**Background**

Molecular biology laboratories purify DNA and RNA on spin columns. A centrifuge takes them in batches and must be reloaded for every wash. A vacuum manifold draws liquid through many columns at once and collects the waste. We need a 20-port bench manifold for spin columns, run from the laboratory's own vacuum pump.

**Goals**

- 20 ports, each opened, shut or throttled separately and holding any setting.
- At least 45 mm between the centres of any two ports, for fingers and reservoirs.
- Open and shut ports can be told apart at arm's length, and passing liquid can be seen.
- No passage for liquid narrower than 1.5 mm.
- A port control turns with 100 N mm or less, and survives 200 N mm forced against its end of travel.
- A clogged control can be changed by hand, without tools.
- Holds 2 L of waste without wetting the ports or the pump outlet.
- Empties over a sink to 20 mL or less.

**Constraints**

- Works at 53 kPa of vacuum (400 mm Hg) and survives 95 kPa for hours at 40 °C.
- If connected to pressure by mistake, it lets go harmlessly before the vessel bursts.
- Each port takes 20 N straight down as a column is seated, and 5 N sideways at its mouth.
- Without columns and hose: at most 500 mm long, 130 mm wide and 180 mm high; empty mass at most 1.5 kg.
- Stands on a 10° slope.
- Columns and syringe barrels have male Luer tips to ISO 80369-7. The vacuum hose has a bore of 5/16 to 3/8 inch (8 to 9.5 mm).
- Use at 4 to 40 °C with water-based buffers and ethanol; wiped with 70% ethanol or dilute bleach. No autoclaving.
- 1,500 a year.
- The maker is a laboratory-ware firm with machining, printing, sheet work, welding and most kinds of plastics and rubber moulding, in house or nearby, and catalogue suppliers of fittings, seals, tube and hardware.

---

**A vessel that the air tries to flatten**

The heaviest load is the atmosphere: 95 kPa over the whole vessel, for hours, at 40 °C. I want a plastic that ignores buffers, ethanol and bleach, so polyethylene is the first candidate, but it creeps. I take its modulus as 600 MPa when cool and 200 MPa after hours at 40 °C.

A box is the obvious tank. With an 8 mm wall and flats 98 mm wide inside, a clamped panel sees 0.095 × 98² / (2 × 8²) = 7.1 MPa and sags over 2 mm when warm. A drum of 114 mm diameter carries the same pressure as 0.095 × 53 / 8 = 0.6 MPa of hoop compression. The drum wins, and buckling sets its wall. Treated as a long tube, it buckles at E / (4(1 − ν²)) × (t/r)³. With ν = 0.4, a 5 mm wall gives 46 kPa warm, which fails. A 6.5 mm wall gives 105 kPa warm, a margin of only about a tenth, and a collapse could hurt someone. A 10 mm wall would take the product past 1.5 kg. I choose 8 mm, which gives 614 kPa cool and 205 kPa warm, twice the load.

A drum rolls, so it stands on two hollow round feet, 108 mm across, which hold it 6 mm off the bench.

**Twenty ports within 500 mm**

One row at 45 mm spacing is 855 mm between its end ports. Two rows of ten need 405 mm, plus 31 for the pads, 30 for the sloped ends and 26 for the hose fitting and drain closure: 492 mm. That fits, with 8 mm to spare. Three staggered rows of 7, 6 and 7 at 53 mm pitch, with the outer rows 42 mm from the middle, bring the total to 446 mm, even with 20 mm of plain drum beyond each end pad. The closest ports are then √(26.5² + 42²) = 49.7 mm apart.

The outer pads are level at 99 mm above the bench and the middle ones at 121 mm. The middle handles therefore turn about an axis 8.5 mm above the tops of the front row. The back row's handles face backwards, which makes them harder to read.

**How the drum is made**

Two injection-moulded halves would need about a metre of vacuum-tight weld. Blow moulding thins the wall where it stretches, and here that is in the feet. At 1,500 a year I choose rotational moulding in LLDPE of 0.94 g/cm³ (entered in the program as HDPE), in two shells parted along the upright mid-plane. It gives one closed piece with a nearly even wall. It also asks for rounded corners, and every pad must draw sideways. Each outer pad is therefore half pocket and half boss, the boss running down the drum with 3.5° of taper. A raised frame sits on each side. The 22 holes are drilled afterwards in a jig, and 21 of them are tapped.

The hose connection sits high on one sloped end and the drain low on the other. The outer port fittings reach down to 92 mm above the bench, below the outlet, so they set the fill limit. Below that level the bore's section is about 6,440 mm², and over 381 mm of straight length that is 2.45 L.

**A port that can be aimed and replaced**

Caps on unused ports would neither throttle nor stay put, so each port gets a quarter-turn stopcock. Screwing it straight into the drum would leave its handle wherever the taper thread tightens. I put a port connector in between, with a 1/8 NPT shank below and a female lock above. The stopcock's male cone wedges into it at any angle, and a free-turning collar locks it by hand.

This joint has the taper and thread of a Luer lock, but is 1.7 mm wider. One finger that forces the tip of an upright wing to 200 N mm pushes with 200 / 13.5 = 15 N, which acts 27 mm above the connector and bends the cone with 400 N mm. A Luer cone, with a section modulus of 7.6 mm³, bears an estimated 280 N mm. The Luer standard binds only the port's mouth, so I make this cone 6 mm at the connector's mouth, where its modulus is π(6⁴ − 2⁴) / (32 × 6) = 20.9 mm³.

The shank is 9.99 mm at its tip and 10.43 mm at the wall face, in a straight thread of 10.24 mm. It is thus 0.19 mm tight, and wedges over the outer 3 mm. With PTFE tape, that is the seal. The hexagon stays 1 mm clear.

The housing is polycarbonate: clear, to show the liquid, and stiff, to give the rotor a true seat. The rotor is polypropylene filled with PTFE (entered in the program as PP medical), which is dearer but slides more easily once its grease is washed out. O-rings would seal it, at the price of grooves and rings in 30,000 stopcocks a year. Instead I make the plug hollow, with a 0.7 mm wall, and 0.04 mm larger than its seat. With E = 1,300 MPa the contact pressure is about 1,300 × 0.7 × 0.02 / 2.92² = 2.1 MPa. Over the 4 mm sealing band that is 175 N. With grease at a friction of 0.1, the torque is 175 × 0.1 × 3.25 = 57 N mm. The same friction holds a part-open setting. The price is that plug and seat must be matched to 0.02 mm and every stopcock tested for torque and leaks.

The 27 mm wings lie along the bore: upright is open, level is shut. They pass 1.1 mm in front of the collar. Lugs stop the rotor 90° apart. Four barbed fingers hold it in.

Connectors, housings, rotors and collars run at 30,000 a year each, so all are injection moulded. The collar's two-start thread is too coarse for this shop's unscrewing cores, so it is chased on a lathe.

**Both ends of the drum**

The hose connector is moulded polypropylene on a 1/4 NPT shank. Its single 10.4 mm barb stretches an 8 mm hose by 30% and a 9.5 mm hose by 9%.

A screw cap at the drain would hold pressure until something worse let go. A plain neoprene stopper does not: at an estimated 15 N to pull it, it leaves a 14 mm hole at 15 / 154 mm² ≈ 1 bar. Vacuum only pulls it tighter. It has the size 0 laboratory form, so laboratories can replace it. Its axis slopes 33° downward, and it still comes straight out, 1.6 mm clear of the bench.

The only bought items are PTFE tape, silicone grease and the relief valve asked for below.

**Assembly**

Drill, tap and wash the drum. Screw in the taped port connectors and the hose connector. Grease each rotor and press it into its housing until the fingers snap out, then snap a collar over the male cone. Seat the stopcocks, middle row first, aim the handles and lock the collars. Push in the stopper, shut all ports and test under vacuum.

**Check against the brief**

- Ports: met; 20, at least 49.7 mm apart. Holding a setting by friction is to be tested.
- Open or shut visible, liquid visible: met in front, by the wings and the clear housing, though an upright wing covers the bore from straight ahead, so liquid is seen from one side. The back row's handles face away, and reservoirs can hide them from above; they are to be tried at arm's length.
- Passage: met; 1.7 mm at the housing's throat, the narrowest place.
- Torque: about 57 N mm greased, to be tested. Missed when the grease is washed out: in plain polypropylene I estimate 130 N mm. The PTFE-filled rotors count as a miss there too, and need regreasing, until their dry friction has tested below 100 / (1.5 × 175 × 3.25) = 0.117, because a plug 0.02 mm tighter than nominal presses half as hard again.
- 200 N mm forced: met by calculation for stops and cone, missed for twist. The stops bear about 8 MPa, of some 20 for warm polypropylene. Both wings turned together bend the male cone to 200 / 20.9 = 10 MPa, and one finger on the tip of an upright wing bends it to 400 / 20.9 = 19 MPa, of the 280 / 7.6 = 37 MPa I take it to bear. But that finger pushes 9.65 mm in front of the port's axis. At the lower tip it unscrews the port connector with 15 × 9.65 = 145 N mm, so the connector needs a lock against turning.
- Change by hand: met; undoing a collar takes an estimated 45 N mm.
- 2 L: met on a level bench, 2.45 L. Missed on a 10° slope lengthwise: the liquid stands 159 × tan 10° = 28 mm higher at the end ports, so the drum may be only about half full. Levelling feet would mend it; the buyer is to say whether 2 L must hold there.
- Residue: to be tested. I estimate under 10 mL when tipped 20° to 70°, but about 200 mL if left level.
- Vacuum: at 53 kPa the plain tube's strength is met by calculation; the flat-bottomed feet, which that leaves out, and the tightness of plugs, threads and cones are to be tested. At 95 kPa and 40 °C the plain tube bears 200 / 3.36 × (8 / 53)³ = 0.205 MPa, twice the load. That leaves out the feet too, and thin spots: 6.5 mm leaves only a tenth, so the drawing must set a least wall. A collapse could hurt someone, so it is to be tested.
- Overpressure: missed, and the pressures are to be tested. A stopper pushed in hard and dry may hold to about 3 bar, against an estimated 5.5 bar for the drum. It is no calibrated relief and must never be clamped. It would also shoot out with the waste behind it, so the drum needs a relief valve above the liquid that opens at 0.3 bar, when the stopper feels only 0.03 × 154 = 4.6 N; its bore is to be worked out from the air the hose can bring.
- Port loads: met. 20 N down gives under 1 MPa in the cone; 5 N sideways at the mouth, 27 mm above the connector, gives 6.5 MPa, of the same 37.
- Size: met; 446 × 117 × 158.5 mm.
- Mass: met, about 1.33 kg, which leaves 170 g for the relief valve.
- Slope: met for tipping. The feet bear 51.7 mm from the centreline; with the centre of mass put as high as 80 mm, it tips at 33°. Sliding is to be tested: the smooth feet need a friction of tan 10° = 0.18.
- Luer fits: met; the port's cone is 4.29 mm at its mouth and tapers 6%, as the standard asks. Hose: both sizes go on the barb; the grip on the 9.5 mm hose, stretched by only 9%, is to be tested.
- Temperature and liquids: the materials suit both, but ethanol on the polycarbonate barrels, which the plugs keep under stress, is to be tested. Ketones and strong alkalis crack the housings, and dried salt seizes the rotors, so they must be rinsed.

The male cone and the stem above it are the weakest places. The same 5 N on a column 50 mm above the port's mouth bends the cone with 385 N mm. That is beyond the 280 N mm I estimate for a Luer cone, but the 6 mm cone bears 280 × 20.9 / 7.6 = 770 N mm. The port threads also relax: I estimate that their resistance to unscrewing falls from 300 to about 100 N mm, still above the collar's 45, but below a forced wing's 145.

**Open points**

The model that follows doesn't have the relief valve or the connectors' lock against turning yet.

- Holding up its release: the relief valve, the connectors' lock against turning, the drum's least wall, the buyer's answer on the slope, then the tests named above.

design.py (build123d, millimetres) builds the pieces and their assembly, and ends with product, the parts list, where each made piece names the folder of its shop programs. Its other words: bodies: what moves as one, the first standing still; joins: how the copies of a body hold; joints: a tree, each at 0 in the pose drawn; holds_by: the pair that keeps a setting, or hand, or load; loose: taken away before the rest moves; stops: copies that meet at the end of a range; order: each copy with the way it comes from, and how far; show: about six seconds of the product at work; comes_out: pulls right out; yearly: how many are made in a year; spec: the ratings, loads, sizes and flows of such a product; lead: screwed in along its way.

FILE: design.py
from math import asin, cos, pi, radians, tan

from build123d import *


# Body
BODY_R, BODY_L, AXIS_Z = 57, 420, 63
WALL, INNER_BLEND = 8, 4.5
END_FLAT_R, END_ANGLE, END_BLEND = 34, 33, 6
FOOT_X, FOOT_R, FOOT_FLARE, FOOT_H, FOOT_EDGE, FOOT_BLEND = 133, 54, 7, 50, 2, 2
PITCH, ROW_Y, ROW_PORTS = 53, 42, 7
PAD_Z, PAD_R, PAD_TAPER, PAD_H, PAD_EDGE = AXIS_Z + 36, 15.5, 3.5, 34, 2.5
POCKET_R, POCKET_DRAFT, POCKET_BLEND = 16, 5, 2
TOP_PAD_Z, TOP_PAD_R, TOP_PAD_DRAFT, TOP_PAD_EDGE = AXIS_Z + 58, 12, 40, 2
FRAME_L, FRAME_H, FRAME_BAR, FRAME_PROUD, FRAME_EDGE = 110, 30, 3, 1.5, 1
OUTLET_R = 47
DRAIN_R, DRAIN_D = 41, 14  # high enough for the stopper to come straight out above the bench

# Luer cones and lock, ISO 80369-7; the male cone wedges LUER_IN deep, and the collar takes up the cones' scatter
LUER_TAPER, LUER_TIP, LUER_MOUTH, LUER_L, LUER_IN = 0.06, 3.96, 4.29, 8.5, 5.8
HUB_D, LUG_D, LUG_T, LUG_W = 6.4, 7.78, 1.2, 3.4
LOCK_D, LOCK_CREST, LOCK_LEAD = 8, 7, 5  # right hand, two starts
WIDER = 1.7  # the joint under the stopcock is a Luer lock widened to a 6 mm cone, which bears a finger on the handle's tip
# A lug's underside follows the thread
LUG_RISE, WIDE_RISE = [LOCK_LEAD * asin(2 * LUG_W / (LUG_D + LOCK_CREST + 2 * wider)) / pi for wider in (0, WIDER)]
BORE, LEAD_IN = 2, 0.5
ROOT_R = 0.5

# Taper pipe threads (NPT) in straight ones (NPSC): wrapped in PTFE tape and driven 2 to 3 turns past hand-tight,
# they wedge 0.2 tight at the mouth, which seals and locks them
PIPE_TAPER, STAND_OFF = 1 / 16, 1  # the hexagons stay clear of the wall
SHANK_D, SHANK_TIP, SHANK_PITCH, SHANK_IN = 10.24, 9.99, 0.941, 7  # 1/8-27, ports
PIPE_D, PIPE_TIP, PIPE_PITCH, PIPE_IN = 13.62, 13.25, 1.411, 9  # 1/4-18, outlet

# Port connector, from its pad
HEX_AF, HEX_CORNERS, HEX_TOP, CONNECTOR_D, CONNECTOR_H = 11.1, 12.4, 3.5, 8.4, 10.5
SHANK_BORE = 5.5

# Lock collar
COLLAR_D, COLLAR_TOP_D, COLLAR_H, SKIRT_H = 12.1, 11.5, 9.7, 8.5
RIBS, RIB_D, RIB_PROUD = 8, 1.2, 0.3
RING_D, RING_T = 7.9, 1.5  # snaps over the housing's bead
LOCK_DRAFT, LOCK_GROOVE = 0.08, 1.6
# Each start makes over a turn; the pitch is too coarse for this shop's unscrewing cores, so the thread is chased into a relief
THREAD_L, RELIEF_D, RELIEF_END = 5.5, 9.8, 8

# Stopcock housing, about the axis of its barrel
COCK_Z, INLET_H = 24, 13.5
BARREL_D, BARREL_FRONT, BARREL_REAR, STEM_D = 9.5, 4.8, -5.7, 5.8  # the front holds the wings clear of the collar
PLAY = 0.3  # where moulded pieces run in each other
SEAT_D, SEAT_TAPER, BAND, THROAT = 6.5, 0.02, 2, 1.7  # the plug seals over BAND to each side of the passage
LIP_D, LIP_W, LIP_RAMP = 5.8, 0.7, 0.5  # the rotor's barbs snap out behind this lip
CATCH_D, CATCH_H, GROOVE_D, GROOVE_W = 8.2, 1.9, 7.7, RING_T + PLAY  # bead and seat of the collar
SHOULDER_D = 8.4  # the collar's upper stop
TRAVEL, STOP_H, STOP_ARC = 90, 2.5, 60  # quarter-turn stops
TIP_Z = CONNECTOR_H - LUER_IN - COCK_Z
GROOVE_Z = TIP_Z + LUER_L + CATCH_H
COLLAR_Z = COCK_Z + GROOVE_Z + RING_T - COLLAR_H
LUG_Z = CONNECTOR_H - LUG_T + WIDE_RISE / 2 - COLLAR_Z  # where the lugs bear, above the collar's mouth

# Rotor, along its axis from the cross bore
TIGHT = 0.04  # the plug's oversize, which seals it and holds its setting; plug and seat are matched to 0.02 and tested for torque
BRIDGE_END, BRIDGE_W = -1.8, 3.4  # the bridge that carries the bore across the hollow plug
BEAD_D, TAIL_L, TAIL_CORE_D, SLIT_W, END_PLAY = 6.4, 1.3, 4.2, 1, 0.2  # four barbed fingers
BEAD_Z = BARREL_REAR - END_PLAY
TAIL_Z = BEAD_Z - TAIL_L
HANDLE_BACK, HANDLE_FRONT = BARREL_FRONT + STOP_H + END_PLAY, 11.8
WING_SPAN, WING_T, WING_BLEND, NIB_SPAN, NIB_T, CORE_D = 27, 3.2, 5, 11.5, 1.6, 5.4

# Hose connector, from the wall: one barb for hose of 5/16 to 3/8 inch bore, whose nose also enters one of 1/4 inch
NUT_AF, NUT_CORNERS, NUT_TOP, FLARE_D, FLARE_H = 14.3, 15.6, 5.5, 10.5, 2.5
TAIL_D, CREST_Z, CREST_D, NOSE_Z, NOSE_D = 8.5, 21.5, 10.4, 29.5, 6
HOSE_BORE, PIPE_BORE = 4.4, 8.2

# Drain stopper, laboratory size 0
STOPPER_TOP, STOPPER_TIP, STOPPER_L, STOPPER_EDGE, STOPPER_IN = 17, 13, 25, 0.8, 15

ROW_X = [PITCH * (i - (ROW_PORTS - 1) / 2) for i in range(ROW_PORTS)]
FRONT_ROW = [Pos(x, -ROW_Y, PAD_Z) for x in ROW_X]
MIDDLE_ROW = [Pos(x + PITCH / 2, 0, TOP_PAD_Z) for x in ROW_X[:-1]]
BACK_ROW = [Pos(x, ROW_Y, PAD_Z) * Rot(Z=180) for x in ROW_X]
PORTS = FRONT_ROW + MIDDLE_ROW + BACK_ROW
END_SLOPE = tan(radians(END_ANGLE))
OUTLET = Pos(-BODY_L / 2 + (OUTLET_R - END_FLAT_R) * END_SLOPE, 0, AXIS_Z + OUTLET_R) * Rot(Y=END_ANGLE - 90)
DRAIN = Pos(BODY_L / 2 - (DRAIN_R - END_FLAT_R) * END_SLOPE, 0, AXIS_Z - DRAIN_R) * Rot(Y=END_ANGLE + 90)
UP, DOWN = (Align.CENTER, Align.CENTER, Align.MIN), (Align.CENTER, Align.CENTER, Align.MAX)


def turned(*profile):
    """A solid about Z, through points (diameter, z)."""
    with BuildPart() as part:
        with BuildSketch(Plane.XZ):
            Polygon(*[(d / 2, z) for d, z in profile], align=None)
        revolve(axis=Axis.Z)
    return part.part


def rounded_cone(radius, height, taper, edge, inset):
    """A cone on z = 0 with a rounded base, which narrows upward by taper; inset draws its base and side in."""
    slope = tan(radians(taper))
    base = radius - inset / cos(radians(taper)) - inset * slope
    with BuildPart() as part:
        with Locations((0, 0, inset)):
            Cone(base, base - height * slope, height, align=UP)
        if edge > inset:
            fillet(part.edges().sort_by(Axis.Z)[0], edge - inset)
    return part.part


def drum(inset=0):
    """The drum with its feet, pockets and pads; with inset, the chamber inside it, or a shell round it if that is negative."""
    shoulder = BODY_L / 2 - (BODY_R - END_FLAT_R) * END_SLOPE
    end = [(shoulder, -BODY_R), (BODY_L / 2, -END_FLAT_R), (BODY_L / 2, END_FLAT_R), (shoulder, BODY_R)]
    foot = rounded_cone(FOOT_R, FOOT_H, FOOT_FLARE, FOOT_EDGE, inset)
    pocket = rounded_cone(POCKET_R, PAD_H, -POCKET_DRAFT, PAD_EDGE, -inset)
    pad = rounded_cone(PAD_R, PAD_H, PAD_TAPER, PAD_EDGE, inset)
    top_pad = rounded_cone(TOP_PAD_R, WALL, -TOP_PAD_DRAFT, TOP_PAD_EDGE, inset)
    with BuildPart() as part:
        with BuildSketch(Plane.XY.offset(AXIS_Z)) as outline:
            Polygon(*end, *[(-x, -y) for x, y in end], align=None)
            if inset:
                offset(amount=-inset, kind=Kind.INTERSECTION)
            else:
                fillet(outline.vertices(), END_BLEND)
            split(bisect_by=Plane.XZ)
        revolve(axis=Axis((0, 0, AXIS_Z), (1, 0, 0)))
        with Locations((-FOOT_X, 0), (FOOT_X, 0)):
            add(foot)
        if inset >= 0:
            fillet(part.edges(Select.NEW), INNER_BLEND if inset else FOOT_BLEND)
        with Locations(FRONT_ROW + BACK_ROW):
            add(pocket, rotation=(0, 0, 90), mode=Mode.SUBTRACT)
        if not inset:
            fillet(part.edges(Select.NEW), POCKET_BLEND)
        with Locations(FRONT_ROW + BACK_ROW):
            add(pad, rotation=(180, 0, -90))
        if inset > 0:
            fillet(part.edges(Select.NEW).filter_by_position(Axis.Z, 0, PAD_Z - inset - 1), INNER_BLEND)
        with Locations(MIDDLE_ROW):
            add(top_pad, rotation=(180, 0, 0))
    return part.part


def body_form():
    """The body's outside: the drum with a raised label frame on each side."""
    with BuildPart() as frame:
        with BuildSketch(Plane.XZ):
            RectangleRounded(FRAME_L, FRAME_H, FRAME_BAR + 0.5)
            RectangleRounded(FRAME_L - 2 * FRAME_BAR, FRAME_H - 2 * FRAME_BAR, 0.5, mode=Mode.SUBTRACT)
        extrude(amount=2 * BODY_R)
        Cylinder(BODY_R + FRAME_PROUD, BODY_L, rotation=(0, 90, 0), mode=Mode.INTERSECT)
        fillet(frame.faces().sort_by(Axis.Y)[0].edges(), FRAME_EDGE)
        Cylinder(BODY_R - FRAME_PROUD, BODY_L, rotation=(0, 90, 0), mode=Mode.SUBTRACT)
        mirror(about=Plane.XZ)  # the rear frame
    return drum() + Pos(Z=AXIS_Z) * frame.part


def make_body():
    form, chamber = body_form(), drum(WALL)
    with BuildPart() as part:
        add(form)
        add(chamber, mode=Mode.SUBTRACT)
        for places, d in ((PORTS, SHANK_D), ([OUTLET], PIPE_D), ([DRAIN], DRAIN_D)):
            with Locations(places):
                Cylinder(d / 2, 3 * WALL, mode=Mode.SUBTRACT)
        with Locations(DRAIN * Pos(Z=-LEAD_IN)):
            Cone(DRAIN_D / 2, DRAIN_D / 2 + 1, 1, align=UP, mode=Mode.SUBTRACT)
    return part.part


def luer_socket(top, wider=0):
    """The room of a female Luer cone, which opens at top."""
    floor, mouth = top - LUER_L, LUER_MOUTH + wider
    cone = [(mouth - LUER_TAPER * depth, top - depth) for depth in (LEAD_IN, LUER_L)]
    return turned((0, top), (mouth + 2 * LEAD_IN, top), *cone, (BORE, floor - 0.5), (0, floor - 0.5))


def luer_lugs(top, wider=0, rise=LUG_RISE):
    """The two lock lugs of a female Luer hub."""
    with BuildPart() as part:
        with BuildSketch(Plane.YZ):
            Polygon((-LUG_W / 2, top), (-LUG_W / 2, top - LUG_T), (LUG_W / 2, top - LUG_T + rise), (LUG_W / 2, top), align=None)
        extrude(amount=LUG_D + wider, dir=(1, 0, 0))
        Cylinder((LUG_D + wider) / 2, top, align=UP, mode=Mode.INTERSECT)
    return [part.part, Rot(Z=180) * part.part]


def pipe_thread(tip, depth, pitch):
    """The outline of an NPT shank that stands depth below z = 0, from its chamfered tip up to the hexagon."""
    return [(0, -depth), (tip - pitch, -depth), *[(tip + PIPE_TAPER * z, z - depth) for z in (pitch / 2, depth + STAND_OFF)]]


def make_port_connector():
    """Female lock, wider than a Luer, on a 1/8 NPT shank."""
    socket, lugs = luer_socket(CONNECTOR_H, WIDER), luer_lugs(CONNECTOR_H, WIDER, WIDE_RISE)
    shank = turned(*pipe_thread(SHANK_TIP, SHANK_IN, SHANK_PITCH), (0, STAND_OFF))
    bore = turned((0, -SHANK_IN), (SHANK_BORE, -SHANK_IN), (SHANK_BORE - 0.2, 0), (BORE, 1), (BORE, HEX_TOP), (0, HEX_TOP))
    with BuildPart() as part:
        with BuildSketch(Plane.XY.offset(STAND_OFF)):
            RegularPolygon(HEX_AF / 2, 6, major_radius=False, rotation=30)
            Circle(HEX_CORNERS / 2, mode=Mode.INTERSECT)
        extrude(amount=HEX_TOP - STAND_OFF)
        with Locations((0, 0, HEX_TOP)):
            Cylinder(CONNECTOR_D / 2, CONNECTOR_H - HEX_TOP, align=UP)
        fillet(part.edges().filter_by(GeomType.CIRCLE).filter_by_position(Axis.Z, HEX_TOP, HEX_TOP).sort_by(SortBy.RADIUS)[0], ROOT_R)
        add([*lugs, shank])
        add([socket, bore], mode=Mode.SUBTRACT)
    return part.part


def seat(neck_d, rear, band_end, oversize):
    """The slender cone on which rotor and barrel seal; behind band_end it narrows to neck_d, as far as rear."""
    cone = [(SEAT_D + oversize + SEAT_TAPER * z, z) for z in (band_end, HANDLE_BACK)]
    return turned((0, rear), (neck_d, rear), (neck_d, band_end - LIP_RAMP), *cone, (0, HANDLE_BACK))


def barrel_bore(under):
    """The barrel's seat, with its lip behind and a mouth in front; the room round the plug at both ends of the band stores grease."""
    mouth = seat(SEAT_D - PLAY, BAND - LIP_RAMP, BAND + LIP_RAMP / 2, PLAY)
    return seat(LIP_D, BARREL_REAR, BARREL_REAR + LIP_W + LIP_RAMP, -under) + mouth


def sectors(bore, outside, z, height, start, arc):
    """Two opposite sectors of a ring about Z."""
    with BuildPart() as part:
        with BuildSketch(*[Plane.XZ.rotated((0, 0, start + turn)) for turn in (0, 180)]):
            with Locations((bore / 2, z)):
                Rectangle((outside - bore) / 2, height, align=Align.MIN)
        revolve(axis=Axis.Z, revolution_arc=arc)
    return part.part


def make_stopcock_housing(seat_under=0):
    """Cross barrel between a female Luer and a wider male cone. seat_under: how much narrower the plug's seat is cut in the mould."""
    shoulder = GROOVE_Z + GROOVE_W
    cone = [(LUER_TIP + WIDER + LUER_TAPER * z, TIP_Z + z) for z in (LEAD_IN / 2, LUER_L)]
    bead = [(GROOVE_D, GROOVE_Z - 1.2), (CATCH_D, GROOVE_Z - 0.3), (CATCH_D, GROOVE_Z)]
    groove = [(GROOVE_D, GROOVE_Z), (GROOVE_D, shoulder), (SHOULDER_D, shoulder), (SHOULDER_D, shoulder + 0.5), (STEM_D, shoulder + 1)]
    stem = turned((0, TIP_Z), (LUER_TIP + WIDER - LEAD_IN, TIP_Z), *cone, *bead, *groove, (STEM_D, 0), (0, 0))
    hub = turned((0, 0), (HUB_D, 0), (HUB_D, INLET_H), (0, INLET_H))
    passage = turned((0, TIP_Z), (BORE, TIP_Z), (THROAT, -SEAT_D / 2 + 0.5), (BORE, 0), (BORE, INLET_H), (0, INLET_H))
    socket, lugs, bore = luer_socket(INLET_H), luer_lugs(INLET_H), barrel_bore(seat_under)
    stops = sectors(SEAT_D, BARREL_D, BARREL_FRONT, STOP_H, 0, STOP_ARC)
    with BuildPart() as part:
        with BuildSketch(Plane.XZ.offset(BARREL_REAR)):
            Circle(BARREL_D / 2)
        extrude(amount=BARREL_FRONT - BARREL_REAR)
        add(stops, rotation=(90, 0, 0))
        add([stem, hub])
        fillet(part.edges(Select.NEW).filter_by(GeomType.BSPLINE), ROOT_R)
        add(lugs)
        add([socket, passage], mode=Mode.SUBTRACT)
        add(bore, rotation=(90, 0, 0), mode=Mode.SUBTRACT)
    return part.part


def tail_slits():
    """The cross that parts the rotor's tail into fingers."""
    root = -BAND - LIP_RAMP
    with BuildPart() as part:
        for plane in (Plane.XZ, Plane.YZ):
            with BuildSketch(plane), Locations((0, root)):
                slit = Trapezoid(SLIT_W + 0.1, root - TAIL_Z, 89, align=(Align.CENTER, Align.MAX))
                fillet(slit.vertices().sort_by(Axis.Y)[-2:], 0.4 * SLIT_W)
            extrude(amount=BARREL_D / 2, both=True)
    return part.part


def make_rotor():
    """Hollow plug with two wings, which lie across the passage when it is shut and along it when it is open."""
    plug, slits = seat(LIP_D - PLAY, BEAD_Z, -BAND, TIGHT), tail_slits()
    bead = turned((0, BEAD_Z), (BEAD_D, BEAD_Z), (BEAD_D, BEAD_Z - 0.3), (LIP_D - PLAY, TAIL_Z), (0, TAIL_Z))
    core = turned((0, TAIL_Z), (TAIL_CORE_D, TAIL_Z), (TAIL_CORE_D - 0.1, BRIDGE_END), (CORE_D - 0.3, BRIDGE_END), (CORE_D, HANDLE_FRONT), (0, HANDLE_FRONT))
    stops = sectors(SEAT_D, BARREL_D, HANDLE_BACK - STOP_H, STOP_H, STOP_ARC, 180 - TRAVEL - STOP_ARC)
    with BuildPart() as hollow:
        add(core)
        with BuildSketch(Plane.YZ), Locations((0, BRIDGE_END)):
            bridge = Trapezoid(BRIDGE_W + 0.1, BRIDGE_W / 2 - BRIDGE_END, 89, align=(Align.CENTER, Align.MIN))
            fillet(bridge.vertices().sort_by(Axis.Y)[-2:], BORE / 2)
        extrude(amount=CORE_D, both=True, mode=Mode.SUBTRACT)
    with BuildPart() as part:
        with BuildSketch(Plane.XY.offset(HANDLE_BACK)) as handle:
            Circle(BARREL_D / 2)
            SlotOverall(WING_SPAN, WING_T)
            fillet(handle.vertices().filter_by_position(Axis.X, -BARREL_D / 2, BARREL_D / 2), WING_BLEND)
            SlotOverall(NIB_SPAN, NIB_T, rotation=90)
        extrude(amount=HANDLE_FRONT - HANDLE_BACK)
        draft(part.faces().sort_by(Axis.Z)[1:-1], Plane.XY.offset(HANDLE_BACK), 1)
        fillet(part.faces().sort_by(Axis.Z)[-1].edges(), ROOT_R)
        add([plug, bead, stops])
        add([hollow.part, slits], mode=Mode.SUBTRACT)
        Cylinder(BORE / 2, BARREL_D, rotation=(0, 90, 0), mode=Mode.SUBTRACT)
    return part.part


def collar_blank():
    """The collar as moulded, with a plain bore at the thread's crests."""
    ring, crest = COLLAR_H - RING_T, LOCK_CREST + WIDER
    bore = [(RING_D + 0.2, COLLAR_H), (RING_D, COLLAR_H - 0.3), (RING_D, ring), (crest - LOCK_DRAFT, ring), (crest + LOCK_DRAFT, 0.3), (LUG_D + WIDER, 0)]
    sleeve = turned((COLLAR_D, 0), (COLLAR_D - 0.2, SKIRT_H), (COLLAR_TOP_D, COLLAR_H), *bore)
    with BuildPart() as part:
        add(sleeve)
        with PolarLocations((COLLAR_D - RIB_D) / 2 + RIB_PROUD, RIBS):
            Cone(RIB_D / 2, RIB_D / 2 - 0.1, SKIRT_H - 0.5, align=UP)
    return part.part


def make_lock_collar():
    """Swivel nut: its two-start thread takes the connector's lugs, and its ring pulls the housing's bead down."""
    blank, start, root = collar_blank(), LUG_Z - LOCK_LEAD, (LOCK_D + WIDER) / 2
    with BuildPart() as groove:
        with BuildSketch(Plane.XZ), Locations((root, start)):
            Rectangle(1, LOCK_GROOVE, align=(Align.MAX, Align.MIN))
        sweep(path=Edge.make_helix(LOCK_LEAD, THREAD_L - start + 0.3, root, (0, 0, start)), is_frenet=True)
    with BuildPart() as part:
        add(blank)
        with PolarLocations(0, 2):
            add(groove.part, mode=Mode.SUBTRACT)
        with Locations((0, 0, THREAD_L)):
            Cylinder(RELIEF_D / 2, RELIEF_END - THREAD_L, align=UP, mode=Mode.SUBTRACT)
    return part.part


def make_hose_connector():
    """Hose barb on a 1/4 NPT shank."""
    nut = [(NUT_CORNERS, STAND_OFF + 0.1), (NUT_CORNERS, NUT_TOP - 0.7), (NUT_AF - 0.3, NUT_TOP - 0.2), (FLARE_D, NUT_TOP)]
    barb = [(TAIL_D, NUT_TOP + FLARE_H), (TAIL_D, CREST_Z - 0.1), (CREST_D, CREST_Z), (CREST_D, CREST_Z + 1), (NOSE_D, NOSE_Z), (0, NOSE_Z)]
    outline = turned(*pipe_thread(PIPE_TIP, PIPE_IN, PIPE_PITCH), *nut, *barb)
    bore = turned((0, -PIPE_IN), (PIPE_BORE, -PIPE_IN), (PIPE_BORE - 0.3, NUT_TOP - 2), (HOSE_BORE - 0.5, NUT_TOP + 1), (HOSE_BORE, NOSE_Z), (0, NOSE_Z))
    with BuildPart() as part:
        add(outline)
        with BuildSketch():
            RegularPolygon(NUT_AF / 2, 6, major_radius=False)
        extrude(amount=NOSE_Z, both=True, mode=Mode.INTERSECT)
        add(bore, mode=Mode.SUBTRACT)
    return part.part


def make_drain_stopper():
    with BuildPart() as part:
        Cone(STOPPER_TIP / 2, STOPPER_TOP / 2, STOPPER_L, align=UP)
        fillet(part.edges().filter_by(GeomType.CIRCLE), STOPPER_EDGE)
    return part.part


if __name__ == "__main__":
    connector, housing, rotor, collar = make_port_connector(), make_stopcock_housing(), make_rotor(), make_lock_collar()
    assembly = Compound(children=[
        Location() * make_body(),  # Body-1
        *[port * connector for port in PORTS],  # Port connector
        *[port * Pos(Z=COCK_Z) * housing for port in PORTS],  # Stopcock housing
        *[port * Pos(Z=COCK_Z) * Rot(X=90) * rotor for port in PORTS],  # Rotor
        *[port * Pos(Z=COLLAR_Z) * collar for port in PORTS],  # Lock collar
        OUTLET * make_hose_connector(),  # Hose connector-1
        DRAIN * Pos(Z=-STOPPER_IN) * make_drain_stopper(),  # Drain stopper-1
    ])


def at(place, x=0, y=0, z=0):
    return list((place * Pos(x, y, z)).position)


def way(place, x=0, y=0, z=0):
    return list((place * Pos(x, y, z)).position - place.position)


def thread(male, d, pitch, z0, z1, place=Location()):
    return {"male": male, "d": d, "pitch": pitch, "from": at(place, z=z0), "to": at(place, z=z1)}


BODY_THREADS = [*[thread(False, SHANK_D, SHANK_PITCH, 0, -WALL, port) for port in PORTS], thread(False, PIPE_D, PIPE_PITCH, 0, -WALL, OUTLET)]
PORT_THREADS = [thread(True, SHANK_D, SHANK_PITCH, STAND_OFF, -SHANK_IN)]
HOSE_THREADS = [thread(True, PIPE_D, PIPE_PITCH, STAND_OFF, -PIPE_IN)]
UNLOCK = 230  # runs the thread off the lugs
COCKS = dict(enumerate(PORTS, 1))
FIRST, WORKING_BAR = PORTS[0], -0.53

# What the hand takes hold of, and what resists it
STOPPER = {"joint": "stopper", "grip": "Drain stopper-1", "at": at(DRAIN, z=(STOPPER_L - STOPPER_IN) / 2), "hold": "Body-1", "by": [["Drain stopper-1", "Body-1"]]}
LOCK = {"joint": "lock 1", "grip": "Lock collar-1", "at": at(FIRST, z=COLLAR_Z + SKIRT_H / 2), "hold": "Body-1",
        "by": [["Stopcock housing-1", "Port connector-1"], ["Lock collar-1", "Port connector-1"]]}
# The rotor's torque is that with its film of silicone grease; washed dry, plain polypropylene would run at about 130 N mm
VALVE = {"joint": "valve 1", "grip": "Rotor-1", "at": at(FIRST, y=1 - HANDLE_FRONT, z=COCK_Z), "hold": "Body-1",
         "by": [["Rotor-1", "Stopcock housing-1"], "grease"]}
HOSE = {"mate": "hose 8", "at": at(OUTLET, z=CREST_Z), "hold": "Body-1", "by": ["Hose connector-1", "stretch of the hose"]}
COLUMN = {"mate": "luer male", "at": at(FIRST, z=COCK_Z + INLET_H), "hold": "Body-1", "by": ["Stopcock housing-1"]}

product = {
    "name": "20-port spin column vacuum manifold",
    "yearly": 1500,
    "pieces": {
        "Body": {"folder": "body", "material": "HDPE", "finish": "#075c3c plastic", "threads": BODY_THREADS},
        "Port connector": {"folder": "port_connector", "material": "PP medical", "finish": "#d8d4c0 plastic", "threads": PORT_THREADS},
        "Stopcock housing": {"folder": "stopcock_housing", "material": "PC", "finish": "clear"},
        "Rotor": {"folder": "rotor", "material": "PP medical", "finish": "#fae21e plastic"},  # filled with PTFE
        "Lock collar": {"folder": "lock_collar", "material": "PP medical", "finish": "clear"},
        "Hose connector": {"folder": "hose_connector", "material": "PP", "finish": "black plastic", "threads": HOSE_THREADS},
        "Drain stopper": {"folder": "drain_stopper", "material": "rubber CR", "finish": "yellow rubber"},
    },
    "bodies": {"drum": ["Body-1"], "stopper": ["Drain stopper-1"],
               **{f"{body} {n}": [f"{piece}-{n}"] for n in COCKS for body, piece in (("collar", "Lock collar"), ("housing", "Stopcock housing"), ("rotor", "Rotor"))}},
    # Collar and rotor both snap onto the housing and stay free to turn; the rotor's snap is part of its hinge
    "joins": [[f"Lock collar-{n}", f"Stopcock housing-{n}", "snap"] for n in COCKS],
    "joints": [
        {"name": "stopper", "type": "slide", "on": "drum", "moves": "stopper", "at": at(DRAIN), "axis": way(DRAIN, z=1), "range": [0, STOPPER_IN],
         "loose": True, "holds_by": ["Drain stopper-1", "Body-1"]},
        *[joint for n, port in COCKS.items() for joint in (
            {"name": f"lock {n}", "type": "screw", "on": "drum", "moves": f"collar {n}", "at": at(port), "axis": [0, 0, 1], "pitch": LOCK_LEAD,
             "range": [0, UNLOCK], "comes_out": True},
            {"name": f"aim {n}", "type": "hinge", "on": f"collar {n}", "moves": f"housing {n}", "at": at(port), "axis": [0, 0, 1],
             "holds_by": [f"Stopcock housing-{n}", f"Port connector-{n}"]},
            {"name": f"valve {n}", "type": "hinge", "on": f"housing {n}", "moves": f"rotor {n}", "at": at(port, z=COCK_Z), "axis": way(port, y=-1),
             "range": [0, TRAVEL], "holds_by": [f"Rotor-{n}", f"Stopcock housing-{n}"]})],
    ],
    "stops": [{"joint": f"valve {n}", "at": end, "between": [f"Rotor-{n}", f"Stopcock housing-{n}"]} for n in COCKS for end in (0, TRAVEL)],
    "order": [
        {"put": ["Body-1"]},
        {"put": [f"Port connector-{n}" for n in COCKS], "from": [0, 0, 1], "travel": 30},  # with two wraps of PTFE tape
        {"put": ["Hose connector-1"], "from": way(OUTLET, z=1), "travel": 20},  # with two wraps of PTFE tape
        *[step for n in sorted(COCKS, key=lambda n: COCKS[n] not in MIDDLE_ROW) for step in (
            {"group": f"stopcock {n}", "steps": [
                {"put": [f"Stopcock housing-{n}"]},
                {"put": [f"Rotor-{n}"], "from": way(COCKS[n], y=-1), "travel": 15},  # with silicone grease
                {"put": [f"Lock collar-{n}"], "from": [0, 0, -1], "travel": 15}]},
            {"put": [f"@stopcock {n}"], "from": [0, 0, 1], "travel": 10, "lead": LOCK_LEAD, "at": at(COCKS[n])})],
        {"put": ["Drain stopper-1"], "from": way(DRAIN, z=1), "travel": 20},
    ],
    "show": [
        *[{"move": {f"valve {n}": TRAVEL for n in COCKS if COCKS[n] in row}, "seconds": 1} for row in (FRONT_ROW, MIDDLE_ROW, BACK_ROW)],
        {"move": {f"valve {n}": 0 for n in COCKS}, "seconds": 1.5},
        {"move": {"valve 1": TRAVEL}, "seconds": 0.8},
        {"move": {"valve 1": 0}, "seconds": 0.7},
    ],
    "spec": {
        "grams": 1330, "bar": WORKING_BAR, "range_c": [4, 40], "meets": ["water", "ethanol", "bleach"],
        "wetted": ["Body-1", "Port connector-1", "Stopcock housing-1", "Rotor-1", "Hose connector-1", "Drain stopper-1"],
        "mates": [["Stopcock housing-1", "luer female lock"]],
        "loads": [{"in": "Body-1", "bar": -0.95}, {"joint": "valve 1", "newton_metres": 0.2},
                  {"on": "Stopcock housing-1", "newtons": 20, "way": [0, 0, -1], "at": at(FIRST, z=COCK_Z + INLET_H)}],
        "flows": [{"of": "air", "bar": WORKING_BAR, "in": at(FIRST, z=COCK_Z + INLET_H - 1), "out": at(OUTLET, z=NOSE_Z - 1),
                   "open": {"valve 1": TRAVEL}, "shut": {"valve 1": 0}, "bore": THROAT}],
        "acts": [{**act, "source": "worked"} for act in (
            {**STOPPER, "act": "push stopper in", "from": STOPPER_IN, "to": 0, "curve": [[STOPPER_IN, 0], [8, 0], [4, 10], [0, 25]]},
            {**LOCK, "act": "luer lock", "from": UNLOCK, "to": 0, "curve": [[UNLOCK, 2], [22, 4], [0, 100]]},
            {**HOSE, "act": "hose on barb", "from": 22, "to": 0, "curve": [[22, 0], [14, 40], [0, 50]]},
            {**COLUMN, "act": "luer slip", "from": LUER_IN, "to": 0, "curve": [[LUER_IN, 0], [0.3, 0], [0, 20]]},
            {**VALVE, "act": "open stopcock", "from": 0, "to": TRAVEL, "curve": [[0, 0], [2, 65], [8, 50], [TRAVEL - 2, 50], [TRAVEL, 100]]},
            {**VALVE, "act": "shut stopcock", "from": TRAVEL, "to": 0, "curve": [[TRAVEL, 0], [TRAVEL - 2, 65], [TRAVEL - 8, 50], [2, 50], [0, 100]]},
            {**COLUMN, "act": "luer slip off", "from": 0, "to": LUER_IN, "curve": [[0, 0], [0.05, 15], [0.3, 0], [LUER_IN, 0]]},
            {**HOSE, "act": "pull hose off", "from": 0, "to": 22, "curve": [[0, 0], [1, 55], [14, 40], [22, 0]]},
            {"act": "lift", "mate": "bench", "grip": "Body-1", "at": [0, 0, AXIS_Z], "by": ["weight"], "from": 0, "to": 100, "curve": [[0, 0], [1, 13], [100, 13]]},
            {**STOPPER, "act": "pull stopper out", "from": 0, "to": STOPPER_IN, "curve": [[0, 0], [0.5, 15], [4, 6], [8, 0], [STOPPER_IN, 0]]},
            {**LOCK, "act": "unlock stopcock", "from": 0, "to": UNLOCK, "curve": [[0, 0], [2, 45], [22, 4], [UNLOCK, 2]]})],
    },
}
